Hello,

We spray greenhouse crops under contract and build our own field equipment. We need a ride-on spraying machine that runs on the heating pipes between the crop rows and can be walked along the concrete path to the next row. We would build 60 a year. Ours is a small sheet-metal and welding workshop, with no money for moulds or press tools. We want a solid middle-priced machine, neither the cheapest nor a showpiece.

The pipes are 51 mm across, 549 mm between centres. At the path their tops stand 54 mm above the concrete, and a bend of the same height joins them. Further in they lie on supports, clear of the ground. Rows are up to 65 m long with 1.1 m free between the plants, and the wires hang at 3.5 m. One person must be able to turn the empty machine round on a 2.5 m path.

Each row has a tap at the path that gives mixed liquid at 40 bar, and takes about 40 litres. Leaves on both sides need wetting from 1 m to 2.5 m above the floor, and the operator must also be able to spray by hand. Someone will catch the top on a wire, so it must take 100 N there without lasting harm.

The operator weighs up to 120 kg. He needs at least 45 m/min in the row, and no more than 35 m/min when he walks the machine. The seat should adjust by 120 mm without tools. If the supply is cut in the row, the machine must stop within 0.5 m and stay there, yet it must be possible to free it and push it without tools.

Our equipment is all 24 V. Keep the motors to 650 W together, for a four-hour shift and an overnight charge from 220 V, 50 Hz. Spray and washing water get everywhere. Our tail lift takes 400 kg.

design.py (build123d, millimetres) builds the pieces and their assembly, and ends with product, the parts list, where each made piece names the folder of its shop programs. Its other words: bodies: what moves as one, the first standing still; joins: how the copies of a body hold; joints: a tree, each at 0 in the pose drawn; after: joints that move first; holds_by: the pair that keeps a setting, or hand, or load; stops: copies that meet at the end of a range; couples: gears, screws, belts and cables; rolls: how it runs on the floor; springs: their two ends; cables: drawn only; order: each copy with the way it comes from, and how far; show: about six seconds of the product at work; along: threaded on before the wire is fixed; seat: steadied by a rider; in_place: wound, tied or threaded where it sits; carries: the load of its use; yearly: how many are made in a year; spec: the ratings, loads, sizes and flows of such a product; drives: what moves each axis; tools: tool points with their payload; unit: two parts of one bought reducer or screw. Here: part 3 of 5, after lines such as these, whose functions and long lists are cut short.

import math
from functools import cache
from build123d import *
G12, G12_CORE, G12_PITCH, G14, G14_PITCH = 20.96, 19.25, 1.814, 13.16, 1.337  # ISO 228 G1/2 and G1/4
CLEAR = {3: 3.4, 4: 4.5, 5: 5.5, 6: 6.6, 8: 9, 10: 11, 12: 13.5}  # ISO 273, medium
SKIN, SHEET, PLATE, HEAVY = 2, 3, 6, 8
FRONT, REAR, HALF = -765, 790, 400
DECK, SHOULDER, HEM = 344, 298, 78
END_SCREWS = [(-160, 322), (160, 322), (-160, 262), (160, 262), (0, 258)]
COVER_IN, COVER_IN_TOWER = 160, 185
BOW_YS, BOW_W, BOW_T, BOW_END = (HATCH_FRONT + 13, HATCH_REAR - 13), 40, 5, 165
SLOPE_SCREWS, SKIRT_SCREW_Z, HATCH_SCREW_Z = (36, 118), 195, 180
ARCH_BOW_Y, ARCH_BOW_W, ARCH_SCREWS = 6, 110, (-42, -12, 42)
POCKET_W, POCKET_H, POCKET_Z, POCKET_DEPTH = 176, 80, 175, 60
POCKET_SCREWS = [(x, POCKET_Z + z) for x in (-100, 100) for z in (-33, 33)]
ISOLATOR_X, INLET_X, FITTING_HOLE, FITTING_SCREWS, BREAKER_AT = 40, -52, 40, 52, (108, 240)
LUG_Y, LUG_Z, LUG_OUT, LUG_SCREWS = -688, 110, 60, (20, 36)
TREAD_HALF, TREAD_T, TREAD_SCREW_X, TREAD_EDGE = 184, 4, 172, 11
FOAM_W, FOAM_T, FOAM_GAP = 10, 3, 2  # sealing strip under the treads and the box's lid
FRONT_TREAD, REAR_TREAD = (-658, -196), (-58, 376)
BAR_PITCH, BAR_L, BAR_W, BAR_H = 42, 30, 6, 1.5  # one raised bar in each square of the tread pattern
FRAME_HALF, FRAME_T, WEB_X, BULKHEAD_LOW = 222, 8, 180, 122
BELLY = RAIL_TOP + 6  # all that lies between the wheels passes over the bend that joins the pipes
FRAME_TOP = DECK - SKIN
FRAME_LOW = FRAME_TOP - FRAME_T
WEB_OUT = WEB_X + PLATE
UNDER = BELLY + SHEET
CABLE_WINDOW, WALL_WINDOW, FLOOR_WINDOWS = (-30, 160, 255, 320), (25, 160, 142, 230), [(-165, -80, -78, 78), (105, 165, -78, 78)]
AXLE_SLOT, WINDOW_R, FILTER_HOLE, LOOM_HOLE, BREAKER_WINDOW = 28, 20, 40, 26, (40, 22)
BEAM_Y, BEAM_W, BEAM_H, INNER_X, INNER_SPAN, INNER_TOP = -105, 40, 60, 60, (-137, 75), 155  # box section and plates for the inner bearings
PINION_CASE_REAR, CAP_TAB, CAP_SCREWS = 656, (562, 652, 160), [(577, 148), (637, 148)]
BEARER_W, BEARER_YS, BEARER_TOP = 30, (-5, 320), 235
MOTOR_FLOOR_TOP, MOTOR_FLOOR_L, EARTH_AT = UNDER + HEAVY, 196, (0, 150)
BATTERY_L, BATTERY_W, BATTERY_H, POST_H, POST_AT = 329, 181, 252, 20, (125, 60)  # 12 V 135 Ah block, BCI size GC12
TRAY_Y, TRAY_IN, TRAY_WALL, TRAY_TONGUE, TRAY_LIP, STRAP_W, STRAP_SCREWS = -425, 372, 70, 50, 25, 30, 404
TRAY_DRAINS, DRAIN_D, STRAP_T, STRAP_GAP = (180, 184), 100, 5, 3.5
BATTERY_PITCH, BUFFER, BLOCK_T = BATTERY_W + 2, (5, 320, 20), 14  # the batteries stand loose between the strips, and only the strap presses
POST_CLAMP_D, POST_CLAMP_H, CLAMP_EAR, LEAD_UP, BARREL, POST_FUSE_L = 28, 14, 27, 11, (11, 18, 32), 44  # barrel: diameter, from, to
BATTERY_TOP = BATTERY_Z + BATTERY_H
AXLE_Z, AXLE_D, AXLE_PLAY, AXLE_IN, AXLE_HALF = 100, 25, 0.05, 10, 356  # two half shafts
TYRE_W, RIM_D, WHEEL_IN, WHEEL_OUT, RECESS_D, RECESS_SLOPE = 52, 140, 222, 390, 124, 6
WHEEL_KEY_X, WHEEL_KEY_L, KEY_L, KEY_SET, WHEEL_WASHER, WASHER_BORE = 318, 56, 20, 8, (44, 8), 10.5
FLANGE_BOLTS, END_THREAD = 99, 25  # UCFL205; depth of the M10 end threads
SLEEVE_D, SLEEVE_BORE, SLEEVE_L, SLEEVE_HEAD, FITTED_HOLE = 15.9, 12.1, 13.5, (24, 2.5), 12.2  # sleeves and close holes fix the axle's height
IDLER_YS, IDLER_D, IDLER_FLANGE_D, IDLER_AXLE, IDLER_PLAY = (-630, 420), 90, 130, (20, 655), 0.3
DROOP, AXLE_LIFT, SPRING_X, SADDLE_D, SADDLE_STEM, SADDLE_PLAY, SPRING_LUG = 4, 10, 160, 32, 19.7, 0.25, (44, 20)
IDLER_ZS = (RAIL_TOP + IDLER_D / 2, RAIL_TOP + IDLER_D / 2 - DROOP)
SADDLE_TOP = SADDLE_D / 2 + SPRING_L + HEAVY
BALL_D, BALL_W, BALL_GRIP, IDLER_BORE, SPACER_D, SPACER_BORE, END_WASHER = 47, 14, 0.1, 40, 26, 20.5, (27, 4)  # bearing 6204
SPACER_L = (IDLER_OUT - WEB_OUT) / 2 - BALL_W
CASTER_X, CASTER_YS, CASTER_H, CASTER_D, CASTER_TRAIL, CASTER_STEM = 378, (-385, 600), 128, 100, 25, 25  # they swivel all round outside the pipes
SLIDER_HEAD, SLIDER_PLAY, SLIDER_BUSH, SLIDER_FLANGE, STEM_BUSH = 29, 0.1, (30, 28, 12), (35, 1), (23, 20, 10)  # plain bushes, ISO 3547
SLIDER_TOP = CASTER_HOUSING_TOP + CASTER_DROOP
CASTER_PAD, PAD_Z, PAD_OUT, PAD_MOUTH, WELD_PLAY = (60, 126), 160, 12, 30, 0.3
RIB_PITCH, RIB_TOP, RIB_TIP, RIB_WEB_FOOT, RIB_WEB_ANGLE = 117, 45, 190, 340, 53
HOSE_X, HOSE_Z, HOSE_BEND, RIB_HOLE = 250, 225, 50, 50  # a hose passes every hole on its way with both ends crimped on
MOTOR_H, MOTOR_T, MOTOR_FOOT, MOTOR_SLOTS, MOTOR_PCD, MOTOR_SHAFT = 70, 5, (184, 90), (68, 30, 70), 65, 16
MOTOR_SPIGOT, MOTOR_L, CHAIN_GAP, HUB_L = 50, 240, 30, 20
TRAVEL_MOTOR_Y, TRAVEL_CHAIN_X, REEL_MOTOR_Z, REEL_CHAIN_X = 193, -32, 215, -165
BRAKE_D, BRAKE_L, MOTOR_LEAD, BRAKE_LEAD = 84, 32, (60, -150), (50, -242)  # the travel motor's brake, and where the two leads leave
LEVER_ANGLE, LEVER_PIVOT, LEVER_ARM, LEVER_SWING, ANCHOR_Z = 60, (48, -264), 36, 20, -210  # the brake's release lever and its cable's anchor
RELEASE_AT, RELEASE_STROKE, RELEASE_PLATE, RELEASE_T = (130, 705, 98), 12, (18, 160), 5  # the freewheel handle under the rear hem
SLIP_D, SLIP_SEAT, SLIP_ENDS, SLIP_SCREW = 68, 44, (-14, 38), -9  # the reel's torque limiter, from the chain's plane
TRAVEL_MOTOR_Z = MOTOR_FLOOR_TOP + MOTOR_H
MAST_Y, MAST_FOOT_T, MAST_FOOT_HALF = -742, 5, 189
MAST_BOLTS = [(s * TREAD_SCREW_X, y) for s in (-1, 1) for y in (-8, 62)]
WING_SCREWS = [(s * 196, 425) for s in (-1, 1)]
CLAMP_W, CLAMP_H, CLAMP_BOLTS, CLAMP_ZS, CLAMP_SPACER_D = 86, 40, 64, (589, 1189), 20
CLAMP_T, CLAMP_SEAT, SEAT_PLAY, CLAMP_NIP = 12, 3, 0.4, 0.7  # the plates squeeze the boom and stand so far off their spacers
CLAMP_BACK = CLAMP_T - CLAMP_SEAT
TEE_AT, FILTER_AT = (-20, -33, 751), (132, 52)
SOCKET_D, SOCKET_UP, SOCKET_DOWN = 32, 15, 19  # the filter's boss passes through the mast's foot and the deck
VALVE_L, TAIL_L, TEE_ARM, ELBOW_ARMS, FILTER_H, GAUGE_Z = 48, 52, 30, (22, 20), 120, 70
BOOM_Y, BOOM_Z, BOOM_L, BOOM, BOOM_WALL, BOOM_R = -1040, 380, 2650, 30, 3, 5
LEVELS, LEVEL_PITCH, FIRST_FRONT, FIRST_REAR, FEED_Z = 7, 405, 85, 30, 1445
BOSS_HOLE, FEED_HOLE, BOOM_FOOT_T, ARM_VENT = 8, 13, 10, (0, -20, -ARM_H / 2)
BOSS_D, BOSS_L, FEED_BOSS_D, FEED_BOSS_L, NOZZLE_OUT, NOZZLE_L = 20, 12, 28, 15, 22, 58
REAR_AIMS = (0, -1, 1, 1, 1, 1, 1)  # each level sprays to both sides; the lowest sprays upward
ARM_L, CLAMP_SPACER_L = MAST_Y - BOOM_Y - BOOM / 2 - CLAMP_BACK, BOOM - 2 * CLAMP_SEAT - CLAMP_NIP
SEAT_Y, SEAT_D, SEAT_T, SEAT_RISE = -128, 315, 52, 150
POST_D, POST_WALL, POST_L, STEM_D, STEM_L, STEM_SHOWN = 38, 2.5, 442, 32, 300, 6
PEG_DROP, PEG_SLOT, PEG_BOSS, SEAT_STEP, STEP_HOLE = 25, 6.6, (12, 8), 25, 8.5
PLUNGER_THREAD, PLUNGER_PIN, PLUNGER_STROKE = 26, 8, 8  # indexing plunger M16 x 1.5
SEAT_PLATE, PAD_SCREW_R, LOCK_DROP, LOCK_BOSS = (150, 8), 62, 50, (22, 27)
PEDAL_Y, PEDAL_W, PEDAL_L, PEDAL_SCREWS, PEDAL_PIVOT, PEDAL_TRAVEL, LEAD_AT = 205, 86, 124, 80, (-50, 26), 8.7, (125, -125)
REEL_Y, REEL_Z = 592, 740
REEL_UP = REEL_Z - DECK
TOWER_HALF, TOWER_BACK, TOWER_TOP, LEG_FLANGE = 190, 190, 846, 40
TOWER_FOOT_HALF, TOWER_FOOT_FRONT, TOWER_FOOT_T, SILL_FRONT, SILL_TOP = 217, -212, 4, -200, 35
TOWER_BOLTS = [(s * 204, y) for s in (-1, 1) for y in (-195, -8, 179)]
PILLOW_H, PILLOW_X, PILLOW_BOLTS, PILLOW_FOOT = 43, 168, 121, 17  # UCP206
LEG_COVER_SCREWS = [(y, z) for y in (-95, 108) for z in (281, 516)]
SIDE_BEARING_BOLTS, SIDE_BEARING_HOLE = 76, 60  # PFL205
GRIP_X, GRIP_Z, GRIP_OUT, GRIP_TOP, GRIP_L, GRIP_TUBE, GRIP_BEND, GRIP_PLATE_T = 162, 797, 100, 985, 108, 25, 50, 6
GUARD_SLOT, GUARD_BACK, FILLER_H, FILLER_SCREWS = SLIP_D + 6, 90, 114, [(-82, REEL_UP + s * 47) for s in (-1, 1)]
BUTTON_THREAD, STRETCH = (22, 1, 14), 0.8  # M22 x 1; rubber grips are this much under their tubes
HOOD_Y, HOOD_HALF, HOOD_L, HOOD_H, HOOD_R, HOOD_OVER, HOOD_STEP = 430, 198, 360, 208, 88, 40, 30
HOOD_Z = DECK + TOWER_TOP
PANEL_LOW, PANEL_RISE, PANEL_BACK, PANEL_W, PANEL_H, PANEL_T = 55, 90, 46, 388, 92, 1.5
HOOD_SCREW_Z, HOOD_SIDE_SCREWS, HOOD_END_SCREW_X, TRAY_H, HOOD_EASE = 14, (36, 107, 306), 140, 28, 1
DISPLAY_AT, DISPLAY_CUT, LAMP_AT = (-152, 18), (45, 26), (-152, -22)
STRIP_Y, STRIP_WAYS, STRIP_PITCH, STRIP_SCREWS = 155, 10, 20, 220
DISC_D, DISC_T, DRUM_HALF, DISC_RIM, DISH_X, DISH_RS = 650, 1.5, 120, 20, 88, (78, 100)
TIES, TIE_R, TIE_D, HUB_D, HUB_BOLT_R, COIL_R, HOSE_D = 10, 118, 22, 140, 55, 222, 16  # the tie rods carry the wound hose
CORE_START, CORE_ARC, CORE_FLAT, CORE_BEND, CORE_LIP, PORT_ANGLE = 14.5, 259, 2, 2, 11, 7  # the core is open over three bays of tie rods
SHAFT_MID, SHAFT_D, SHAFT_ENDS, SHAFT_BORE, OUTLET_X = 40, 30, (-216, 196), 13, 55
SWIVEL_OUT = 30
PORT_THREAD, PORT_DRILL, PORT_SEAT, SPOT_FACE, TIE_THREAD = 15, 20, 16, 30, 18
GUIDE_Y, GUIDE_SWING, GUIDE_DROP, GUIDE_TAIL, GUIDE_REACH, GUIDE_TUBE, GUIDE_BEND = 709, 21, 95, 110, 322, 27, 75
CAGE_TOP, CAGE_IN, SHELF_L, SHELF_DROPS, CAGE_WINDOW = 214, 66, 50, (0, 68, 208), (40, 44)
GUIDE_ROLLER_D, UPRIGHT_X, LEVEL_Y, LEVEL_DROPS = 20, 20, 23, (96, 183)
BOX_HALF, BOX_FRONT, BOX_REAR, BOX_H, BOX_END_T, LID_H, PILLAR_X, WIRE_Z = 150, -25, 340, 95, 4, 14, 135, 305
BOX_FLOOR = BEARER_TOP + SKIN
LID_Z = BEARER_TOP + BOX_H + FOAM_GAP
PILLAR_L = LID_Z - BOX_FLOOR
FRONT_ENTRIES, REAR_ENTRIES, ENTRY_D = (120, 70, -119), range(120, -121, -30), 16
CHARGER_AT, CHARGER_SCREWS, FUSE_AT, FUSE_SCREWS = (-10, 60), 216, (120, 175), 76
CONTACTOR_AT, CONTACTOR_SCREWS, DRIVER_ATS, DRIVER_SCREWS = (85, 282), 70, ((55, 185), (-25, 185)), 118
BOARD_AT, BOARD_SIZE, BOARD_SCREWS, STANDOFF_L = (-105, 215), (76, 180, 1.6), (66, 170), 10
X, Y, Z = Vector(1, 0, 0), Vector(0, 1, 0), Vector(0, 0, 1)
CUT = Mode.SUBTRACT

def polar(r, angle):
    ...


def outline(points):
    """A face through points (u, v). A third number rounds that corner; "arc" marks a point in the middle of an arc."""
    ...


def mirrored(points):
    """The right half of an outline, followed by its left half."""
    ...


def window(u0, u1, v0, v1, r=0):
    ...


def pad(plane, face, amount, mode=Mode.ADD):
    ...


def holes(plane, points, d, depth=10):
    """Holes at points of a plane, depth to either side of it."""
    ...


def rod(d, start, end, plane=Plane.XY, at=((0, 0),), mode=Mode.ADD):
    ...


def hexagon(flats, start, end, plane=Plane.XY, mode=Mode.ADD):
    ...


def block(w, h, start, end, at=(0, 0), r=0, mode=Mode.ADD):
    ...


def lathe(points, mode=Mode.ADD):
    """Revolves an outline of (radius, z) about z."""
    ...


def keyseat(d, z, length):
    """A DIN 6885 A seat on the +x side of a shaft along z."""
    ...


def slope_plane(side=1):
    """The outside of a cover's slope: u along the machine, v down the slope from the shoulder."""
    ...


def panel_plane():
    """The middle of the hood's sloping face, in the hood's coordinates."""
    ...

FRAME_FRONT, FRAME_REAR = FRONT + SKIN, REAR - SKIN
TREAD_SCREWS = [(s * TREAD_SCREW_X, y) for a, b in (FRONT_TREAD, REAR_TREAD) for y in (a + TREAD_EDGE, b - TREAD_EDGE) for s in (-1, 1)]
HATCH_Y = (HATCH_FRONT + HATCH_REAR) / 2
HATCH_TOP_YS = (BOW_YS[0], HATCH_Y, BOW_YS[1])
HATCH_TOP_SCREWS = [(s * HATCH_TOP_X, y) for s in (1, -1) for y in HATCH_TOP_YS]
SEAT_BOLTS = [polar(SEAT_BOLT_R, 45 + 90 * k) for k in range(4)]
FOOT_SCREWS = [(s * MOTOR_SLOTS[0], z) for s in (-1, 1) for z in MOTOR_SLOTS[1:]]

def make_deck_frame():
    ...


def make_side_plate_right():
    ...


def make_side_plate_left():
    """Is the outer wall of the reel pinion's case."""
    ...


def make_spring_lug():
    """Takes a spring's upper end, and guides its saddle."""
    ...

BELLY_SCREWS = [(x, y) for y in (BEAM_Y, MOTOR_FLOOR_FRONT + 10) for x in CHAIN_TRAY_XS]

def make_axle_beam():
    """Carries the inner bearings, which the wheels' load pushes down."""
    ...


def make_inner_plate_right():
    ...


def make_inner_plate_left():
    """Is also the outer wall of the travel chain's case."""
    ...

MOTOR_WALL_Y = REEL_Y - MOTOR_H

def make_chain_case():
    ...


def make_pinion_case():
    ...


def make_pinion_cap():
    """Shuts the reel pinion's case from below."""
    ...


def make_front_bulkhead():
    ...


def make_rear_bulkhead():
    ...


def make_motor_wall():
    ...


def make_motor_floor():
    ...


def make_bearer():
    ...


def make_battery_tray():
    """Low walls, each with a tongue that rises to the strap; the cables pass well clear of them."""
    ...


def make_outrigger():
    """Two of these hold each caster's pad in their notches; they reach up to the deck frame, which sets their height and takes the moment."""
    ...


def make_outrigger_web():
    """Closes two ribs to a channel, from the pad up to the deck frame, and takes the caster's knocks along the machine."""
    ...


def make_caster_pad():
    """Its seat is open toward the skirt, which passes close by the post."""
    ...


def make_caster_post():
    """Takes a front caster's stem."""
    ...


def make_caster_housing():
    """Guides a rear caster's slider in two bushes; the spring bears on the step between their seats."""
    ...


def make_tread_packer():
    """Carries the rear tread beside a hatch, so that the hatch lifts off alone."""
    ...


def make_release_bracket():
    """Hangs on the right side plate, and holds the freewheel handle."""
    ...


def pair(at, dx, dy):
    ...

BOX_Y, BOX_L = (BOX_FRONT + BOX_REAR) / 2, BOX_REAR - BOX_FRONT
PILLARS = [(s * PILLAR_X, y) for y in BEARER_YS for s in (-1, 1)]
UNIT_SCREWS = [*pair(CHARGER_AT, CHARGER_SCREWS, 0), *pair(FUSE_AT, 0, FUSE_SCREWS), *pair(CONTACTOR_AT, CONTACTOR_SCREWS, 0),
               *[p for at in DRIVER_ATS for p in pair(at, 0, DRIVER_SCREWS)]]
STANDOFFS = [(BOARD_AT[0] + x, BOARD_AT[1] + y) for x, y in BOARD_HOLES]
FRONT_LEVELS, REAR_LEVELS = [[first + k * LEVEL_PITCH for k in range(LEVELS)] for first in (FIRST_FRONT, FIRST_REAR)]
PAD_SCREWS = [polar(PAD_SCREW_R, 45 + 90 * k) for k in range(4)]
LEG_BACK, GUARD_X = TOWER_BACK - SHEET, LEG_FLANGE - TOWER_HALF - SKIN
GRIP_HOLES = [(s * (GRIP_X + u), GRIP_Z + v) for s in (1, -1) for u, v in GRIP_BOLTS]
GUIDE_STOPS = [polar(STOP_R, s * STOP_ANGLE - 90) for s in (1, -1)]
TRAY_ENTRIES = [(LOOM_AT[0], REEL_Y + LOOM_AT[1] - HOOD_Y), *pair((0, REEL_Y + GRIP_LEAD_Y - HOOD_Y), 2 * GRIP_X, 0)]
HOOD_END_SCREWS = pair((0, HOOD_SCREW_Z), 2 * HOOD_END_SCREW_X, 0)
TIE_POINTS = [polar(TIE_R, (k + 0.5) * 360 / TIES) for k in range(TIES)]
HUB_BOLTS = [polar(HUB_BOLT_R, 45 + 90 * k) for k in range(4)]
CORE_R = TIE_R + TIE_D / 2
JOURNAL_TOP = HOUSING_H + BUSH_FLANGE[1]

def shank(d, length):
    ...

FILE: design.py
def gearmotor(motor_d, gearbox_l):
    lathe([(0, 3), (MOTOR_SPIGOT / 2, 3), (MOTOR_SPIGOT / 2, 0), (40, 0), (40, -gearbox_l), (motor_d / 2 + 2, -gearbox_l),
           (motor_d / 2 + 2, -gearbox_l - 12), (motor_d / 2, -gearbox_l - 12), (motor_d / 2, 36 - MOTOR_L), (motor_d / 2 + 2, 36 - MOTOR_L),
           (motor_d / 2 + 2, 8 - MOTOR_L, 6), (8, 8 - MOTOR_L), (8, -MOTOR_L), (0, -MOTOR_L)])
    rod(MOTOR_SHAFT + 0.1, -25, 3, mode=CUT)
    holes(Plane.XY, [polar(MOTOR_PCD / 2, 45 + 90 * k) for k in range(4)], 6, 14)


def make_reel_motor():
    with BuildPart() as part:
        gearmotor(82, 84)
    return part.part


def make_travel_motor():
    """Springs apply the brake at its end whenever the coil is dead. A fork carries its release lever, and an arm anchors the lever's cable."""
    end, side, (pivot, level) = -MOTOR_L - BRAKE_L, Plane.XY.rotated((0, 0, LEVER_ANGLE)), LEVER_PIVOT
    eye = pivot + LEVER_ARM
    with BuildPart() as part:
        gearmotor(100, 76)
        lathe([(0, 8 - MOTOR_L), (BRAKE_D / 2, 8 - MOTOR_L), (BRAKE_D / 2, end, 4), (0, end)])
        for y in (-7.2, 4.2):
            pad(side.offset(level - 4), window(38, pivot + 5, y, y + 3), 9)
        rod(4, -7, 7, Plane(side.from_local_coords((pivot, 0, level)), z_dir=side.y_dir))
        pad(side.offset(ANCHOR_Z), outline([(45, -7), (eye + 6, -7, 4), (eye + 6, 7, 4), (45, 7)]), -8)
        rod(5, ANCHOR_Z - 5, ANCHOR_Z, side, [(eye, 0)], CUT)
        holes(side.offset(ANCHOR_Z), [(eye, 0)], 2.5)
        for d, (y, z) in ((16, MOTOR_LEAD), (12, BRAKE_LEAD)):
            rod(d, -y, 0, Plane.XZ, [(0, z)])
    return part.part


def make_brake_lever():
    """About its pivot; the cable pulls it toward +z."""
    with BuildPart() as part:
        pad(Plane.XZ.offset(-4), window(-4, LEVER_ARM + 6, -3, 3, 2), 8)
        holes(Plane.XZ, [(0, 0)], 4.1)
    return part.part


RELEASE_TAIL, RELEASE_ROD = -40, -30


def make_release_body():
    with BuildPart() as part:
        rod(9, RELEASE_TAIL, 10)
        rod(10, -16, 0)
        hexagon(14, 0, 4)
        rod(5.05, RELEASE_ROD, 10, mode=CUT)
        rod(6.5, RELEASE_ROD, RELEASE_ROD + 3 + RELEASE_STROKE, mode=CUT)
        rod(5, RELEASE_TAIL, RELEASE_TAIL + 5, mode=CUT)
        rod(2.5, RELEASE_TAIL, RELEASE_ROD, mode=CUT)
    return part.part


def make_release_handle():
    with BuildPart() as part:
        lathe([(0, RELEASE_ROD), (3.15, RELEASE_ROD), (3.15, RELEASE_ROD + 3), (2.5, RELEASE_ROD + 3), (2.5, 26), (5, 30), (5, 40), (0, 40)])
        pad(Plane.XZ.offset(-6), window(-28, 28, 34, 46, 5), 12)
    return part.part


def make_slider_bush():
    (outer, bore, length), (d, t) = SLIDER_BUSH, SLIDER_FLANGE
    with BuildPart() as part:
        rod(outer, 0, length)
        rod(d, 0, t)
        rod(bore, 0, length, mode=CUT)
    return part.part


@cache
def make_motor_shaft():
    with BuildPart() as part:
        lathe([(0, -25), (MOTOR_SHAFT / 2, -25), (MOTOR_SHAFT / 2, 35), (MOTOR_SHAFT / 2 - 1, 36), (0, 36)])
        keyseat(MOTOR_SHAFT, CHAIN_GAP - KEY_SET, KEY_L)
    return part.part


def make_caster_plate():
    with BuildPart() as part:
        lathe([(0, CASTER_STEM), (5.5, CASTER_STEM), (6, CASTER_STEM - 0.5), (6, 0), (0, 0)])
        hexagon(30, -5, 0)
        rod(54, -8, -5)
        rod(12, -16, -8)
        rod(20, -18, -16)
    return part.part


def make_caster_fork():
    axle = CASTER_D / 2 - CASTER_H
    with BuildPart() as part:
        lathe([(6.1, -8), (28, -8, 3), (28, -15.8), (6.1, -15.8)])
        for x in (-22, 19):
            pad(Plane.YZ.offset(x), outline([(-17, -15), (17, -15), (CASTER_TRAIL + 14, axle - 12, 10), (CASTER_TRAIL - 14, axle - 12, 10)]), 3)
        rod(10, -22, 22, Plane.YZ, [(CASTER_TRAIL, axle)])
        for start in (-27, 22):
            hexagon(14, start, start + 5, Plane.YZ.shift_origin((0, CASTER_TRAIL, axle)))
    return part.part


def make_caster_wheel():
    with BuildPart() as part:
        lathe([(5.05, -18.8), (12, -18.8), (14, -8), (34, -8), (36, -15), (41, -15), (41, 15), (36, 15), (34, 8), (14, 8), (12, 18.8), (5.05, 18.8)])
    return part.part


def make_caster_tread():
    with BuildPart() as part:
        lathe([(41, -15), (CASTER_D / 2, -15, 7), (CASTER_D / 2, 15, 7), (41, 15)])
    return part.part


def make_battery():
    with BuildPart() as part:
        block(BATTERY_L - 4, BATTERY_W - 4, 0, BATTERY_H - 30, r=6)
        block(BATTERY_L, BATTERY_W, BATTERY_H - 30, BATTERY_H, r=8)
        rod(18, BATTERY_H, BATTERY_H + POST_H, at=pair((0, POST_AT[1]), 2 * POST_AT[0], 0))
        rod(22, BATTERY_H, BATTERY_H + 4, at=[(s * x, -40) for x in (36, 84, 132) for s in (-1, 1)])
    return part.part


def make_strip(t, length, w):
    with BuildPart() as part:
        block(t, length, -w, 0)
    return part.part


def make_lid_gasket():
    with BuildPart() as part:
        block(2 * BOX_HALF, BOX_L, -FOAM_T, 0)
        block(2 * (BOX_HALF - FOAM_W), BOX_L - 2 * FOAM_W, -FOAM_T, 0, mode=CUT)
    return part.part


def make_post_clamp():
    """A slit ring with an M6 pinch bolt through its ears; the cable is crimped in the barrel, along x."""
    (d, floor, mouth), low, high, bolt = BARREL, LEAD_UP - POST_CLAMP_H / 2, LEAD_UP + POST_CLAMP_H / 2, (7 - CLAMP_EAR, LEAD_UP)
    with BuildPart() as part:
        rod(POST_CLAMP_D, low, high)
        block(CLAMP_EAR, 14, low, high, at=(-CLAMP_EAR / 2, 0), r=2)
        rod(d, 0, mouth, Plane.YZ, [(0, LEAD_UP)])
        rod(18, low, high, mode=CUT)
        block(CLAMP_EAR, 3, low, high, at=(-CLAMP_EAR / 2, 0), mode=CUT)
        rod(6, floor, mouth, Plane.YZ, [(0, LEAD_UP)], CUT)
        rod(6, -11, 13, Plane.XZ, [bolt])
        for start in (-11, 7):
            hexagon(10, start, start + 4.5, Plane.XZ.shift_origin((bolt[0], 0, bolt[1])))
    return part.part


def make_post_cap():
    """Covers post, clamp and barrel, and grips the clamp's ring; it is open below."""
    half, back, front, roof = (POST_CLAMP_D - STRETCH) / 2, -CLAMP_EAR - 2, BARREL[2] + 2, POST_H + 0.5
    with BuildPart() as part:
        pad(Plane.XY, window(back - 2, front + 2, -half - 2, half + 2, 6), roof + 2)
        pad(Plane.XY, window(back, front, -half, half, 4), roof, CUT)
        pad(Plane.YZ.offset(front), outline([(-4, 0), (4, 0), (4, LEAD_UP), (0, LEAD_UP + 4, "arc"), (-4, LEAD_UP)]), 2, CUT)
    return part.part


def make_main_fuse():
    """Clamps on the plus post, under its own cover; the cable leaves along y."""
    with BuildPart() as part:
        pad(Plane.XY, window(-15, 15, -15, POST_FUSE_L, 6), POST_H + 3)
        rod(18, 0, POST_H, mode=CUT)
    return part.part


def make_edge_trim():
    """Lies along x on a plate's edge, with its lips a little closer than the plate is thick."""
    lip, half = HEAVY / 2 - 0.3, (CABLE_WINDOW[1] - CABLE_WINDOW[0] - WINDOW_R) / 2
    with BuildPart() as part:
        pad(Plane.YZ.offset(-half), outline(mirrored([(lip, 0), (lip, -12), (lip + 3, -12), (lip + 3, 3, 3)])), 2 * half)
    return part.part


DRIVER_STUDS, DRIVER_PLUG, DRIVER_H = [(24, 40), (8, 40), (-16, 40)], (0, -40), 42


def make_driver():
    with BuildPart() as part:
        block(70, DRIVER_SCREWS + 12, 0, 3, r=3)
        block(70, 104, 3, 30, r=2)
        for x in range(-30, 31, 10):
            block(2, 56, 30, 38, at=(x, 0))
        block(64, 18, 30, 36, at=(0, DRIVER_STUDS[0][1]))
        rod(9, 36, DRIVER_H, at=DRIVER_STUDS[:2])
        block(24, 10, 36, DRIVER_H, at=DRIVER_STUDS[2])
        block(26, 10, 30, DRIVER_H, at=DRIVER_PLUG)
        holes(Plane.XY, pair((0, 0), 0, DRIVER_SCREWS), CLEAR[4])
    return part.part


CHARGER_LEADS, CHARGER_H = [(0, 30), (92, 30), (50, 30), (-80, 10)], 47  # mains, plus, minus, travel inhibit

def make_charger():
    with BuildPart() as part:
        block(CHARGER_SCREWS + 14, 100, 0, 3, r=4)
        block(200, 100, 3, 38, r=4)
        for y in range(-44, 0, 8):
            block(190, 2, 38, 44, at=(0, y))
        rod(12, 38, CHARGER_H, at=CHARGER_LEADS)
        holes(Plane.XY, pair((0, 0), CHARGER_SCREWS, 0), CLEAR[4])
    return part.part


FUSE_STUD, FUSE_WAYS, FUSE_H, CONTACTOR_STUD, CONTACTOR_H = 16, (-16, 0, 16), 28, 15, 46  # the ways: reel, charger, control


def make_fuse_block():
    with BuildPart() as part:
        block(24, FUSE_SCREWS + 12, 0, 3, r=4)
        block(48, 60, 0, 16, r=3)
        for x in FUSE_WAYS:
            block(6, 18, 16, 26, at=(x, 0))
            rod(10, 16, FUSE_H, at=pair((x, 0), 0, 2 * FUSE_STUD))
        holes(Plane.XY, pair((0, 0), 0, FUSE_SCREWS), CLEAR[4])
    return part.part


def make_contactor():
    with BuildPart() as part:
        block(CONTACTOR_SCREWS + 12, 24, 0, 3, r=4)
        block(56, 44, 3, 36, r=6)
        rod(10, 36, CONTACTOR_H, at=pair((0, 0), 2 * CONTACTOR_STUD, 0))
        block(12, 6, 36, CONTACTOR_H, at=(0, -16))
        holes(Plane.XY, pair((0, 0), CONTACTOR_SCREWS, 0), CLEAR[4])
    return part.part


def make_pillar():
    with BuildPart() as part:
        hexagon(8, 0, PILLAR_L)
        shank(5, 8)
        rod(5, PILLAR_L - 12, PILLAR_L, mode=CUT)
    return part.part


@cache
def make_grommet(t, d=ENTRY_D):
    r = d / 2
    with BuildPart() as part:
        lathe([(r - 2.5, -2), (r + 2.5, -2, 1), (r + 2.5, 0), (r, 0), (r, t), (r + 1, t), (r, t + 2), (r - 2.5, t + 2)])
    return part.part


LOCK_WASHER_T, LUG_T, LUG_L = 0.7, 0.8, 22


def make_earth_lug():
    with BuildPart() as part:
        rod(12, 0, LUG_T)
        block(10, 5, 0, LUG_T, at=(8, 0))
        rod(5, 12, LUG_L, Plane.YZ, [(0, 2.5)])
        holes(Plane.XY, [(0, 0)], 6.4)
    return part.part


def make_gland(cable):
    """Drawn as tightened on its cable."""
    with BuildPart() as part:
        rod(16, -8, 0)
        hexagon(19, 0, 3.5)
        lathe([(0, 3.5), (9, 3.5), (9, 18, 4), (0, 18)])
        rod(cable, -8, 18, mode=CUT)
    return part.part


def make_isolator():
    with BuildPart() as part:
        block(FITTING_SCREWS + 14, 58, 0, 4, r=5)
        rod(40, 4, 24)
        block(12, 52, 24, 42, r=4)
        rod(FITTING_HOLE - 1, -22, 0)
        rod(9, -32, -22, at=pair((0, 0), 22, 0))
        holes(Plane.XY, pair((0, 0), FITTING_SCREWS, 0), CLEAR[4])
    return part.part


def make_inlet():
    with BuildPart() as part:
        block(FITTING_SCREWS + 12, 62, 0, 4, r=4)
        lathe([(0, 4), (20, 4), (20, 18), (22, 18), (22, 26, 3), (0, 26)])
        block(22, 10, 4, 24, at=(0, 24), r=2)
        rod(FITTING_HOLE - 1, -32, 0)
        holes(Plane.XY, pair((0, 0), FITTING_SCREWS, 0), CLEAR[4])
    return part.part


def make_breaker():
    with BuildPart() as part:
        block(32, 15, -34, 0, r=2)
        rod(12, 0, 9)
        rod(7, 9, 13)
        for x in (-9, 9):
            block(6, 1, -42, -34, at=(x, 0))
    return part.part


PANEL_GRIP = SKIN + PANEL_T


def make_toggle():
    with BuildPart() as part:
        block(18, 30, -PANEL_GRIP - 24, -PANEL_GRIP, r=2)
        rod(12, -PANEL_GRIP, 8)
        lathe([(0, 8), (2.5, 8), (4, 27, 3), (0, 27)])
    return part.part


def make_potentiometer():
    with BuildPart() as part:
        rod(24, -PANEL_GRIP - 14, -PANEL_GRIP)
        rod(10, -PANEL_GRIP, 4)
        rod(6, 4, 16)
    return part.part


def make_knob():
    with BuildPart() as part:
        lathe([(9.5, 1), (14, 1), (14, 4), (11, 7), (10, 20, 2), (0, 20), (0, 16), (3, 16), (3, 5), (9.5, 5)])
        block(4, 26, 17, 23, r=1.5)
    return part.part


def make_stop_button():
    with BuildPart() as part:
        lathe([(0, -42), (9, -42), (9, -16), (11, -16), (11, 1), (14.5, 1), (14.5, 10), (11, 10), (11, 18), (18, 18), (18, 25), (10, 30, "arc"), (0, 31.5)])
    return part.part


def make_display():
    w, h = DISPLAY_CUT
    with BuildPart() as part:
        block(w + 3, h + 3, 0, 2.5, r=1)
        block(w - 6, h - 6, 2, 2.5, mode=CUT)
        block(w - 0.4, h - 0.4, -20, 0)
        for s in (-1, 1):
            edge = s * (w / 2 - 0.2)
            pad(Plane.XZ.offset(-4), outline([(edge, -PANEL_GRIP), (edge + s * 0.7, -PANEL_GRIP), (edge, -PANEL_GRIP - 6)]), 8)
    return part.part


def make_lamp():
    with BuildPart() as part:
        lathe([(0, -18), (4, -18), (4, 0), (6, 0), (6, 2), (3.5, 2), (3.5, 5, 3), (0, 5)])
    return part.part


def strip_way(k):
    return (k - (STRIP_WAYS - 1) / 2) * STRIP_PITCH


def make_terminal_strip():
    with BuildPart() as part:
        block(STRIP_SCREWS + 14, 24, 0, 3, r=3)
        for k in range(STRIP_WAYS):
            block(STRIP_PITCH - 3, 24, 3, 18, at=(strip_way(k), 0))
        holes(Plane.XY, pair((0, 0), STRIP_SCREWS, 0), CLEAR[4])
    return part.part


def make_grip():
    bore, ribs, first, last = (GRIP_TUBE - STRETCH) / 2, 9, 10, GRIP_L - 8
    pitch = (last - first) / ribs
    crown = [p for k in range(ribs) for p in ((15.8, first + k * pitch), (17, first + (k + 0.5) * pitch, "arc"))]
    with BuildPart() as part:
        lathe([(bore, 0), (18, 0), (18, 6), *crown, (15.8, last), (17, last + 2), (17, GRIP_L, 3), (bore, GRIP_L)])
    return part.part


def make_grip_button():
    with BuildPart() as part:
        rod(18, -22, -10)
        rod(BUTTON_THREAD[0], -10, 0)
        rod(GRIP_TUBE, 0, 5)
        rod(17, 1, 5, mode=CUT)
        rod(16, 1, 3.5)  # the button lies below its rim, so that a knock doesn't press it
    return part.part


def make_guide_cap():
    r = (GUIDE_TUBE - STRETCH) / 2
    with BuildPart() as part:
        lathe([(r, -45), (r + 3, -45), (r + 6, 8, 10), (0, 8), (0, 0), (r, 0)])
    return part.part


def make_seat_pad():
    with BuildPart() as part:
        lathe([(0, 0), (SEAT_D / 2, 0, 18), (SEAT_D / 2, SEAT_T - 10, 24), (SEAT_D / 4, SEAT_T), (0, SEAT_T)])
        holes(Plane.XY, PAD_SCREWS, 6, 14)
    return part.part


def make_plunger_body():
    with BuildPart() as part:
        shank(16, PLUNGER_THREAD)
        hexagon(19, 0, 8)
        rod(14, 8, 12)
        rod(PLUNGER_PIN + 0.05, -PLUNGER_THREAD, 12, mode=CUT)
        rod(11, -16, PLUNGER_STROKE - 12, mode=CUT)
    return part.part


def make_plunger_pin():
    r, tip = PLUNGER_PIN / 2, -PLUNGER_THREAD - PLUNGER_STROKE
    with BuildPart() as part:
        lathe([(0, tip), (r - 0.8, tip), (r, tip + 0.8), (r, -15), (5.4, -15), (5.4, -12), (r, -12), (r, 12), (8, 12), (8, 22), (15.5, 26, 2), (15.5, 34, 4),
               (0, 34)])
    return part.part


def make_pedal_base():
    y, z = PEDAL_PIVOT
    with BuildPart() as part:
        block(PEDAL_W, PEDAL_L, 0, 4, r=6)
        pad(Plane.YZ.offset(8 - PEDAL_W / 2),
            outline([(4 - PEDAL_L / 2, 4), (PEDAL_L / 2 - 10, 4), (PEDAL_L / 2 - 10, 27), (y + 10, 34), (4 - PEDAL_L / 2, 34)]), PEDAL_W - 16)
        rod(6, -PEDAL_W / 2, PEDAL_W / 2, Plane.YZ, [(y, z)])
        rod(13, PEDAL_L / 2 - 4, PEDAL_L / 2 + 10, Plane.XZ, [(0, 13)])
        holes(Plane.XY, pair((0, 0), 0, PEDAL_SCREWS), 5, 10)
    return part.part


def make_treadle():
    half, front, rear = PEDAL_W / 2 - 3, 4 - PEDAL_L / 2, PEDAL_L / 2
    with BuildPart() as part:
        pad(Plane.YZ.offset(-half), outline([(front, 12), (rear, 22), (rear, 46, 5), (front, 41, 3)]), 2 * half)
        pad(Plane.YZ.offset(4.8 - half), outline([(front, 0), (rear - 3, 0), (rear - 3, 43), (front, 38)]), 2 * half - 9.6, CUT)
        holes(Plane.YZ, [PEDAL_PIVOT], 6.1, half)
    return part.part


def make_hose_coil():
    turns, inner = 14, CORE_R + DISC_T
    pitch = 2 * DRUM_HALF / turns
    crown = [p for k in range(turns) for p in ((COIL_R - 7, k * pitch - DRUM_HALF), (COIL_R, (k + 0.5) * pitch - DRUM_HALF, "arc"))]
    with BuildPart() as part:
        lathe([(inner, DRUM_HALF), (inner, -DRUM_HALF), *crown, (COIL_R - 7, DRUM_HALF)])
    return part.part


def make_hose_tail():
    with BuildPart() as part:
        rod(G12, -12, 0)
        hexagon(24, 0, 8)
        rod(17, 8, 11)
        hexagon(22, 11, 21)
        lathe([(0, 21), (8, 21), (8, 24), (10.5, 25), (10.5, TAIL_L - 2), (9, TAIL_L), (0, TAIL_L)])
        rod(10, -12, TAIL_L, mode=CUT)
    return part.part


def make_tee():
    with BuildPart() as part:
        rod(28, -TEE_ARM, TEE_ARM, Plane.YZ)
        rod(27, 0, TEE_ARM)
        rod(18, TEE_AT[1], 0, Plane.XZ)
        for way in (X, -X, Z):
            rod(33, TEE_ARM - 7, TEE_ARM, Plane((0, 0, 0), z_dir=way))
        for way in (X, -X, Z):
            rod(G12, TEE_ARM - 14, TEE_ARM, Plane((0, 0, 0), z_dir=way), mode=CUT)
        rod(14, -TEE_ARM, TEE_ARM, Plane.YZ, mode=CUT)
        rod(13, 0, TEE_ARM, mode=CUT)
        rod(8, TEE_AT[1], TEE_AT[1] + 16, Plane.XZ, mode=CUT)
    return part.part


def make_elbow():
    up, out = ELBOW_ARMS
    with BuildPart() as part:
        lathe([(0, -12), (G12 / 2, -12), (G12 / 2, 0), (9.5, 0), (9.5, up - 10), (0, up - 10)])
        pad(Plane.XZ.offset(-12.5), outline([(-12.5, up - 12.5, 3), (out, up - 12.5), (out, up + 12.5), (-12.5, up + 12.5, 10)]), 25)
        rod(11, -12, up + 4, mode=CUT)
        rod(12, 0, out, Plane.YZ, [(0, up)], CUT)
        rod(G12, out - 13, out, Plane.YZ, [(0, up)], CUT)
    return part.part


def make_valve_body():
    middle = VALVE_L / 2
    with BuildPart() as part:
        rod(G12, -12, 0)
        hexagon(24, 0, 9, Plane.XY.rotated((0, 0, 30)))
        rod(26, 9, VALVE_L - 12)
        hexagon(25, VALVE_L - 12, VALVE_L, Plane.XY.rotated((0, 0, 30)))
        rod(13, 0, 17, Plane.YZ, [(0, middle)])
        rod(16.1, -8, 9, Plane.YZ, [(0, middle)], CUT)
        rod(7.1, 0, 17, Plane.YZ, [(0, middle)], CUT)
        rod(10, -12, VALVE_L, mode=CUT)
        rod(G12, VALVE_L - 13, VALVE_L, mode=CUT)
    return part.part


def make_valve_lever():
    """The plug and its lever, about the spindle; as drawn it is open along z."""
    with BuildPart() as part:
        rod(16, -7.9, 8.9, Plane.YZ)
        rod(7, 8.9, 18, Plane.YZ)
        pad(Plane.YZ.offset(18), outline([(-8, -9, 6), (8, -9, 6), (6, 30, 4), (-6, 30, 4)]), 6)
        rod(10, -9, 9, mode=CUT)
    return part.part


def make_filter():
    with BuildPart() as part:
        rod(G12, -12, 0)
        hexagon(30, 0, 12)
        lathe([(0, 12), (21, 12, 5), (21, FILTER_H - 16, 5), (0, FILTER_H - 16)])
        hexagon(30, FILTER_H - 16, FILTER_H)
        rod(20, 0, 32, Plane.YZ, [(0, GAUGE_Z)])
        rod(12, -12, FILTER_H, mode=CUT)
        rod(G12, FILTER_H - 13, FILTER_H, mode=CUT)
        rod(5, 0, 32, Plane.YZ, [(0, GAUGE_Z)], CUT)
        rod(G14, 21, 32, Plane.YZ, [(0, GAUGE_Z)], CUT)
    return part.part


def make_gauge():
    with BuildPart() as part:
        rod(G14, -10, 0)
        hexagon(14, 0, 10)
        lathe([(0, 10), (30, 10, 3), (30, 32), (31.5, 32), (31.5, 38), (28, 38), (28, 36), (0, 36)])
    return part.part


def make_nozzle():
    barrel = Plane.YZ.shift_origin((0, 0, NOZZLE_OUT))
    with BuildPart() as part:
        rod(G14, -10, 0)
        hexagon(17, 0, 7)
        rod(19, 7, NOZZLE_OUT + 11)
        hexagon(14, NOZZLE_OUT + 11, NOZZLE_OUT + 18)
        rod(15, -16, NOZZLE_L, barrel)
        hexagon(17, -26, -14, barrel)
        hexagon(17, 14, 24, barrel)
        rod(18, 27, NOZZLE_L - 12, barrel)
        rod(12, NOZZLE_L, NOZZLE_L + 8, barrel)
        rod(6, -10, NOZZLE_OUT + 2, mode=CUT)
        rod(7, -4, NOZZLE_L + 8, barrel, mode=CUT)
    return part.part


def make_nozzle_tip():
    with BuildPart() as part:
        lathe([(6, 0), (8.5, 0), (8.5, 11), (6, 15), (0.4, 15), (0.4, 12), (3.5, 9), (6, 9)])
    return part.part


def make_swivel_rotor():
    with BuildPart() as part:
        rod(G12, -12, 0)
        hexagon(27, 0, 11)
        rod(18, 11, 17)
        rod(24, 17, 24)
        rod(11, -12, 24, mode=CUT)
    return part.part


def make_swivel_body():
    with BuildPart() as part:
        lathe([(0, 11.2), (16, 11.2), (18, 14), (18, 46, 3), (7, 46), (4, 52), (3, 60, 2), (0, 60)])
        rod(27, 0, 28, Plane.YZ, [(0, SWIVEL_OUT)])
        rod(18.06, 11.2, 24.2, mode=CUT)
        rod(24.2, 16.9, 24.2, mode=CUT)
        rod(11, 11.2, SWIVEL_OUT + 7, mode=CUT)
        rod(10, 0, 28, Plane.YZ, [(0, SWIVEL_OUT)], CUT)
        rod(G12, 15, 28, Plane.YZ, [(0, SWIVEL_OUT)], CUT)
    return part.part


def make_gun():
    """Lies on its side: the barrel along x, the handle toward +y."""
    with BuildPart() as part:
        pad(Plane.XY, outline([(-70, -20, 6), (62, -20, 14), (88, 118, 8), (54, 124, 8), (30, 20, 8), (-70, 20, 6)]), 36)
        pad(Plane.XY.offset(12), outline([(-2, 18), (12, 18), (36, 104, 3), (28, 106, 3)]), 12)
        rod(20, -130, -70, Plane.YZ, [(0, 18)])
        rod(34, -165, -130, Plane.YZ, [(0, 18)])
        rod(20, -140, -115, Plane.XZ, [(71, 18)])
    return part.part


# ================================================================ places
def at(origin, z=Z, x=None):
    return Plane(origin, x_dir=x, z_dir=z).location


def turned(side):
    return Rot(0, 0, 0 if side > 0 else 180)


def set_screw(ring_place, z, shaft_d):
    return ring_place * at((-shaft_d / 2 - 8, 0, z), -X)


SIDES = (1, -1)
MAST, TOWER, HOOD = Pos(0, MAST_Y, DECK), Pos(0, REEL_Y, DECK), Pos(0, HOOD_Y, HOOD_Z)
SEAT, PEDAL, GUIDE, BOOM_AT = Pos(0, SEAT_Y, FRAME_TOP), Pos(0, PEDAL_Y, DECK + TREAD_T), Pos(0, GUIDE_Y, HOOD_Z), Pos(0, BOOM_Y, BOOM_Z)
CAGE, TEE, FILTER = GUIDE * Pos(0, GUIDE_REACH, -CAGE_TOP), MAST * Pos(*TEE_AT), MAST * at((*FILTER_AT, MAST_FOOT_T + SOCKET_UP), Z, Y)
PANEL = HOOD * panel_plane().location * Pos(0, 0, PANEL_T)
SEAT_TOP, LOCK_Z = PLATE + POST_L + STEM_SHOWN, PLATE + POST_L - LOCK_DROP
POCKET_BACK, STRAP_Z, POST_X = FRAME_REAR - PLATE - POCKET_DEPTH, BATTERY_TOP + STRAP_GAP, POST_AT[0]
POST_YS = [TRAY_Y + s * (BATTERY_PITCH / 2 - POST_AT[1]) for s in (-1, 1)]
TRAVEL_SPAN = Vector(0, TRAVEL_MOTOR_Y, TRAVEL_MOTOR_Z - AXLE_Z)
SHAFT_25, SHAFT_30, INSERT_L, PILLOW_INSERT, SIDE_INSERT_L = AXLE_D - AXLE_PLAY, SHAFT_D - AXLE_PLAY, WHEEL_IN - WEB_OUT, (PILLOW_X - 16, 42), 27


def on_axle(x, side=1):
    return at((x, 0, AXLE_Z), X * side, TRAVEL_SPAN)


def on_reel(x, side=1):
    return at((x, REEL_Y, REEL_Z), X * side, -Z)


DRIVES = [(Vector(TRAVEL_CHAIN_X, TRAVEL_MOTOR_Y, TRAVEL_MOTOR_Z), Z, TRAVEL_SPAN), (Vector(REEL_CHAIN_X, REEL_Y, REEL_MOTOR_Z), Y, -Z)]
MOTORS = [at(centre + X * CHAIN_GAP, -X, up) for centre, up, way in DRIVES]
OUTPUTS = [at(centre + X * CHAIN_GAP, -X, way) for centre, up, way in DRIVES]
PINIONS = [at(centre, X, way) for centre, up, way in DRIVES]
BRAKE_SIDE, RELEASE = MOTORS[0] * Rot(0, 0, LEVER_ANGLE), at(RELEASE_AT, Y, X)
BRAKE_LEVER = BRAKE_SIDE * Pos(LEVER_PIVOT[0], 0, LEVER_PIVOT[1])
AXLE_BEARINGS = [(x, s) for x in (WEB_OUT, INNER_X + PLATE) for s in SIDES]  # the face that each is bolted to, and its side
SHAFT, SIDE_BEARING = on_reel(0) * Rot(0, 0, PORT_ANGLE), on_reel(-TOWER_HALF - SHEET, -1)
SLIP, SPOUT, SIDE_RING = SHAFT * Pos(0, 0, REEL_CHAIN_X), SHAFT * at((PORT_SEAT, 0, OUTLET_X), X, -Y), SIDE_BEARING * Location((0, 0, -5.5), 90)
IDLERS = [at((0, y, z), X * s, Y) for y, z in zip(IDLER_YS, IDLER_ZS) for s in SIDES]
SADDLES = [Pos(s * SPRING_X, IDLER_YS[1], IDLER_ZS[1]) * turned(s) for s in SIDES]
CASTERS = [Pos(s * CASTER_X, y, CASTER_H) for y in CASTER_YS for s in SIDES]
SLIDERS = CASTERS[2:]
END_SEATS = [*[place * Pos(0, 0, IDLER_AXLE[1] / 2) for place in IDLERS], GUIDE * Pos(0, 0, JOURNAL_TOP), *[place * Pos(0, 0, SADDLE_TOP) for place in SADDLES],
             *[place * Pos(0, 0, SLIDER_TOP) for place in SLIDERS]]
BALL_SEATS = [place * Pos(0, 0, WEB_OUT + SPACER_L + k * (SPACER_L + BALL_W)) for place in IDLERS for k in (0, 1)]
RIB_WEBS = [Pos(s * RIB_WEB_FOOT, y, PAD_Z + HEAVY) * turned(s) * Rot(0, RIB_WEB_ANGLE, 0) for y in CASTER_YS for s in SIDES]
RIBS = [Pos(s * WEB_OUT, y + k * RIB_PITCH / 2, 0) * turned(s) for y in CASTER_YS for s in SIDES for k in (-1, 1)]
CASTER_HUBS = [place * at((0, CASTER_TRAIL, CASTER_D / 2 - CASTER_H), X) for place in CASTERS]
GRIPS = [TOWER * Pos(s * GRIP_X, TOWER_BACK + GRIP_PLATE_T, GRIP_Z) for s in SIDES]
GRIP_ENDS = [place * Pos(0, GRIP_OUT, GRIP_TOP - GRIP_Z) for place in GRIPS]
BOSSES = [BOOM_AT * at((0, s * BOOM / 2, z), Y * s, X * s * aim if aim else Z) for s, levels in ((-1, FRONT_LEVELS), (1, REAR_LEVELS))
          for aim, z in zip(REAR_AIMS, levels)]
NOZZLES = [place * Pos(0, 0, BOSS_L) for place in BOSSES]
FEED = BOOM_AT * at((0, BOOM / 2, FEED_Z), Y)
ELBOW, SWIVEL = TEE * at((TEE_ARM, 0, 0), X, -Z), on_reel(SHAFT_ENDS[1])
VALVES = [TEE * at((0, 0, TEE_ARM), Z, -X), TEE * at((-TEE_ARM, 0, 0), -X, -Z), FILTER * Pos(0, 0, FILTER_H), BOOM_AT * at((0, 0, -BOOM_FOOT_T), -Z, -Y)]
VALVE_NAMES = ["boom valve", "gun valve", "main valve", "drain valve"]
LEVERS = [place * Pos(0, 0, VALVE_L / 2) * Rot(angle, 0, 0) for place, angle in zip(VALVES, (0, 0, 0, -90))]
TAILS = [*[place * Pos(0, 0, VALVE_L) for place in VALVES[:3]], ELBOW * at((ELBOW_ARMS[1], 0, ELBOW_ARMS[0]), X), SWIVEL * at((28, 0, SWIVEL_OUT), X),
         FEED * Pos(0, 0, FEED_BOSS_L), SPOUT * at((ELBOW_ARMS[1], 0, ELBOW_ARMS[0]), X), FILTER * at((0, 0, -SOCKET_UP - SOCKET_DOWN), -Z)]
GUN = Pos(-110, -470, DECK + TREAD_T + BAR_H) * Rot(0, 0, -90)
ISOLATOR, INLET = at((ISOLATOR_X, POCKET_BACK + SKIN, POCKET_Z), Y, X), at((INLET_X, POCKET_BACK + SKIN, POCKET_Z), Y, -X)
BREAKER = at((BREAKER_AT[0], FRAME_REAR, BREAKER_AT[1]), Y, X)
EARTH, POST_BORE = at((EARTH_AT[0], MOTOR_WALL_Y, EARTH_AT[1]), Y, X), POST_D / 2 - POST_WALL
LOCK, PEG = SEAT * at((-POST_BORE - LOCK_BOSS[1], 0, LOCK_Z), -X, Z), SEAT * at((POST_BORE + PEG_BOSS[1], 0, PLATE + POST_L - PEG_DROP), X)
BUFFERS = [*[Pos(0, TRAY_Y + s * (TRAY_IN - BUFFER[0]) / 2, BELLY + TRAY_WALL) * Rot(0, 0, 90) for s in SIDES],
           at((BUFFER[2] / 2, TRAY_Y, STRAP_Z - BUFFER[0] / 2), X, Z)]
PLUS_POST = Pos(POST_X, POST_YS[1], BATTERY_TOP)
POSTS = [Pos(s * POST_X, POST_YS[k], BATTERY_TOP) * turned(-s) for s, k in ((1, 0), (-1, 0), (-1, 1))]  # main minus, and both ends of the series link
DECK_SEALS = [Pos(0, y + s * (FOAM_W / 2 + 1.5), FRAME_TOP + FOAM_T) * Rot(0, 0, 90) for span in (FRONT_TREAD, REAR_TREAD) for y, s in zip(span, SIDES)]
ENTRIES = [*[at((x, BOX_FRONT, WIRE_Z), -Y, X) for x in FRONT_ENTRIES], *[at((x, BOX_REAR, WIRE_Z), Y, X) for x in REAR_ENTRIES]]
AXLE_BOLTS = [at((s * (x + 14), k * FLANGE_BOLTS / 2, AXLE_Z), X * s) for x, s in AXLE_BEARINGS for k in SIDES]
PILLOW_SEATS = [TOWER * at((PILLOW_X, PILLOW_H - PILLOW_FOOT, REEL_UP + k * PILLOW_BOLTS / 2), -Y, Z) for k in SIDES]
UPRIGHTS = [CAGE * Pos(s * UPRIGHT_X, 0, -SHELF_DROPS[2]) for s in SIDES]
LEVELLERS = [CAGE * at((0, LEVEL_Y, -drop), X) for drop in LEVEL_DROPS]

# Screws and nuts: z of each place is the way it comes from.
P = {
    "End screw": [at((x, FRONT - SKIN, z), -Y) for x, z in END_SCREWS] + [at((x, REAR, z), Y) for x, z in END_SCREWS + POCKET_SCREWS],
    "Cover screw": [*[slope_plane(s).location * Pos(-s * (ARCH_BOW_Y + y), SLOPE_SCREWS[0]) for s in SIDES for y in ARCH_SCREWS],
                    *[slope_plane(s).location * Pos(-s * y, v) for s in SIDES for y in BOW_YS for v in SLOPE_SCREWS],
                    *[at((s * HALF, y, z), X * s) for s in SIDES for y, z in zip(HATCH_TOP_YS, (SKIRT_SCREW_Z, HATCH_SCREW_Z, SKIRT_SCREW_Z))],
                    *[Pos(x, y, DECK) for x, y in HATCH_TOP_SCREWS]],
    "Lug screw": [at((-HALF - SHEET, LUG_Y + y, LUG_Z), -X) for y in LUG_SCREWS],
    "Lug nut": [at((SKIN - HALF, LUG_Y + y, LUG_Z), X, Z) for y in LUG_SCREWS],
    "Tread screw": [Pos(x, y, DECK + TREAD_T) for x, y in TREAD_SCREWS],
    "Mast bolt": [MAST * Pos(x, y, MAST_FOOT_T) for x, y in MAST_BOLTS],
    "Wing screw": [MAST * Pos(x, y, MAST_FOOT_T) for x, y in WING_SCREWS],
    "Tower bolt": [TOWER * Pos(x, y, TOWER_FOOT_T) for x, y in TOWER_BOLTS],
    "Seat bolt": [SEAT * Pos(x, y, PLATE) for x, y in SEAT_BOLTS],
    "Peg screw": [PEG],
    "Pad screw": [SEAT * at((x, y, SEAT_TOP), -Z) for x, y in PAD_SCREWS],
    "Bearing sleeve": AXLE_BOLTS,
    "Bearing washer": PILLOW_SEATS,
    "Bearing bolt": [place * Pos(0, 0, SLEEVE_HEAD[1]) for place in AXLE_BOLTS + PILLOW_SEATS],
    "Bearing nut": [at((s * (x - PLATE), k * FLANGE_BOLTS / 2, AXLE_Z), -X * s) for x, s in AXLE_BEARINGS for k in SIDES]
                   + [TOWER * at((PILLOW_X, PILLOW_H + SHEET, REEL_UP + k * PILLOW_BOLTS / 2), Y, Z) for k in SIDES],
    "Wheel bolt": [on_axle(s * (AXLE_HALF + WHEEL_WASHER[1]), s) for s in SIDES],
    "End bolt": [place * Pos(0, 0, END_WASHER[1]) for place in END_SEATS],
    "Set screw": [*[set_screw(on_axle(s * x, s), INSERT_L - 5, SHAFT_25) for x, s in AXLE_BEARINGS],
                  *[set_screw(place, HUB_L - 7, MOTOR_SHAFT) for place in PINIONS], set_screw(SLIP, SLIP_SCREW, SHAFT_25),
                  set_screw(on_reel(PILLOW_INSERT[0]), PILLOW_INSERT[1] - 5, SHAFT_30), set_screw(SIDE_RING, SIDE_INSERT_L - 5, SHAFT_25)],
    "Motor screw": [place * Pos(*polar(MOTOR_PCD / 2, 45 + 90 * k), MOTOR_T) for place in MOTORS for k in range(4)],
    "Bracket washer": [place * at((MOTOR_T - MOTOR_H, a, -b), X) for place in MOTORS for a, b in FOOT_SCREWS],
    "Bracket screw": [place * at((MOTOR_T - MOTOR_H + 1.6, a, -b), X) for place in MOTORS for a, b in FOOT_SCREWS],
    "Strap screw": [Pos(0, TRAY_Y + s * STRAP_SCREWS / 2, STRAP_Z + STRAP_T) for s in SIDES],
    "Post clamp": POSTS,
    "Post cap": POSTS,
    "Pillar": [Pos(x, y, BOX_FLOOR) for x, y in PILLARS],
    "Lid washer": [Pos(x, y, LID_Z + SKIN) for x, y in PILLARS],
    "Lid screw": [Pos(x, y, LID_Z + SKIN + 1) for x, y in PILLARS],
    "Unit screw": [*[Pos(x, y, BOX_FLOOR + 3) for x, y in UNIT_SCREWS],
                   *[place * Pos(s * FITTING_SCREWS / 2, 0, 4) for place in (ISOLATOR, INLET) for s in SIDES],
                   *[HOOD * Pos(s * STRIP_SCREWS / 2, STRIP_Y, SHEET + 3) for s in SIDES]],
    "Board screw": [Pos(x, y, BEARER_TOP + STANDOFF_L + BOARD_SIZE[2]) for x, y in STANDOFFS],
    "Earth screw": [EARTH * Pos(0, 0, LOCK_WASHER_T + LUG_T)],
    "Belly screw": [at((x, y, BELLY), -Z) for x, y in BELLY_SCREWS],
    "Tray screw": [at((-WEB_OUT - SKIN, y, z), -X) for y, z in CAP_SCREWS],
    "Filler screw": [TOWER * at((GUARD_X - SKIN, y, z), -X) for y, z in FILLER_SCREWS],
    "Pedal screw": [PEDAL * at((0, s * PEDAL_SCREWS / 2, -TREAD_T), -Z) for s in SIDES],
    "Clamp bolt": [at((s * CLAMP_BOLTS / 2, BOOM_Y - BOOM / 2 - CLAMP_BACK, DECK + z), -Y) for z in CLAMP_ZS for s in SIDES],
    "Clamp spacer": [MAST * at((s * CLAMP_BOLTS / 2, -ARM_L - CLAMP_T, z), -Y) for z in CLAMP_ZS for s in SIDES],
    "Clamp nut": [MAST * at((s * CLAMP_BOLTS / 2, -ARM_L, z), Y, Z) for z in CLAMP_ZS for s in SIDES],
    "Tee screw": [MAST * at((TEE_AT[0], SHEET, TEE_AT[2]), Y)],
    "Leg cover screw": [TOWER * at((-TOWER_HALF - SHEET, y, z), -X) for y, z in LEG_COVER_SCREWS],
    "Side bearing bolt": [TOWER * at((-TOWER_HALF, 0, REEL_UP + s * SIDE_BEARING_BOLTS / 2), X, Y) for s in SIDES],
    "Side bearing nut": [TOWER * at((-TOWER_HALF - SHEET - 4, 0, REEL_UP + s * SIDE_BEARING_BOLTS / 2), -X, Y) for s in SIDES],
    "Hub bolt": [on_reel(s * (DISH_X + DISC_T), s) * Pos(*p) for s in SIDES for p in HUB_BOLTS],
    "Tie screw": [on_reel(s * (DRUM_HALF + DISC_T), s) * Pos(*p) for s in SIDES for p in TIE_POINTS],
    "Weld nut": [TOWER * at((x, LEG_BACK, z), -Y, Z) for x, z in GRIP_HOLES],

    "Grip bolt": [TOWER * at((x, TOWER_BACK + GRIP_PLATE_T, z), Y) for x, z in GRIP_HOLES],
    "Hood screw": [*[HOOD * at((s * HOOD_HALF, y, HOOD_SCREW_Z), X * s) for s in SIDES for y in HOOD_SIDE_SCREWS],
                   *[HOOD * at((x, y, z), way) for y, way in ((0, -Y), (HOOD_L, Y)) for x, z in HOOD_END_SCREWS]],
    "Stop screw": [GUIDE * at((x, y, 0), -Z) for x, y in GUIDE_STOPS],
    "Upright pin": [place * at((0, 0, -SHEET), -Z) for place in UPRIGHTS],
    "Level pin": [place * Pos(0, 0, CAGE_IN / 2 + SHEET) for place in LEVELLERS],
    "Pin nut": [place * Pos(0, 0, SHELF_DROPS[2] - SHELF_DROPS[1]) for place in UPRIGHTS]
               + [place * at((0, 0, -CAGE_IN / 2 - SHEET), -Z) for place in LEVELLERS],
    "Gland": [Pos(*LEAD_AT, FRAME_TOP), ENTRIES[2]],
    "Gland 6": [ENTRIES[k] for k in (0, 1, 3, 4, 5, 6, 8, 10)],
    "Gland 8": [ENTRIES[k] for k in (7, 9)],
    "Gland 10": [ENTRIES[11]],
    "Tower grommet": [HOOD * at((*p, SHEET), -Z) for p in TRAY_ENTRIES] + [TOWER * at((s * GRIP_X, TOWER_BACK, GRIP_Z), -Y) for s in SIDES],
    "Nozzle": NOZZLES,
    "Nozzle tip": [place * at((NOZZLE_L, 0, NOZZLE_OUT), X) for place in NOZZLES],
    "Nozzle boss": BOSSES,
    "Hose tail": TAILS,
    "Rib grommet": [RIBS[k] * at((HOSE_X - WEB_OUT, -SHEET / 2, HOSE_Z), Y) for k in (0, 1, 4)],
}


def behind(screws, grip):
    """Places of the nuts for screws that pass through so much."""
    return [place * at((0, 0, -grip), -Z) for place in screws]


P["Clinch nut M4"] = behind(P["Unit screw"][:10], 3 + SKIN) + behind(P["Unit screw"][10:14], 4 + SKIN) + behind(P["Unit screw"][14:], 3 + SHEET)
P["Hood spacer"] = [place * Pos(0, 0, -SKIN - HOOD_EASE) for place in P["Hood screw"]]  # the hood's hem springs over them, and clears the pan elsewhere
P["Clinch nut M5"] = behind(P["Hood screw"], SKIN + HOOD_EASE + SHEET) + behind(P["Filler screw"], 2 * SKIN)
P["Clinch nut M6"] = behind(P["Strap screw"], STRAP_T + SHEET) + behind(P["Leg cover screw"], 2 * SHEET)


def many(places, shape):
    return [place * shape for place in places]


if __name__ == "__main__":
    assembly = Compound(children=[
        Pos(0, 0, FRAME_LOW) * make_deck_frame(),  # Deck frame-1
        Pos(WEB_X, 0, 0) * make_side_plate_right(),  # Side plate right-1
        Pos(-WEB_OUT, 0, 0) * make_side_plate_left(),  # Side plate left-1
        Pos(0, FRAME_FRONT + PLATE, 0) * make_front_bulkhead(),  # Front bulkhead-1
        Pos(0, FRAME_REAR, 0) * make_rear_bulkhead(),  # Rear bulkhead-1
        Pos(0, MOTOR_WALL_Y, 0) * make_motor_wall(),  # Motor wall-1
        Pos(0, TRAVEL_MOTOR_Y, MOTOR_FLOOR_TOP - HEAVY) * make_motor_floor(),  # Motor floor-1
        Pos(0, BEAM_Y, UNDER + BEAM_H / 2) * make_axle_beam(),  # Axle beam-1
        Pos(INNER_X, 0, 0) * make_inner_plate_right(),  # Inner plate right-1
        Pos(-INNER_X - PLATE, 0, 0) * make_inner_plate_left(),  # Inner plate left-1
        *many([place * Pos(0, 0, SADDLE_TOP - HEAVY) for place in SADDLES], make_spring_lug()),  # Spring lug
        *many([Pos(0, y, BEARER_TOP - PLATE) for y in BEARER_YS], make_bearer()),  # Bearer
        Pos(0, TRAY_Y, BELLY) * make_battery_tray(),  # Battery tray-1
        *many(RIBS, make_outrigger()),  # Outrigger
        *many(RIB_WEBS, make_outrigger_web()),  # Outrigger web
        *many([Pos(s * CASTER_X, y, PAD_Z) * turned(s) for y in CASTER_YS for s in SIDES], make_caster_pad()),  # Caster pad
        *many(CASTERS[:2], make_caster_post()),  # Caster post
        *many(SLIDERS, make_caster_housing()),  # Caster housing
        *many([Pos(s * (COVER_IN + TREAD_HALF) / 2, HATCH_Y, FRAME_TOP) for s in SIDES], make_tread_packer()),  # Tread packer
        at(RELEASE_AT, -Y, X) * make_release_bracket(),  # Release bracket-1
        Pos(0, 0, 0) * make_chain_case(),  # Chain case-1
        Pos(0, 0, 0) * make_pinion_case(),  # Pinion case-1
        Pos(0, 0, 0) * make_pinion_cap(),  # Pinion cap-1
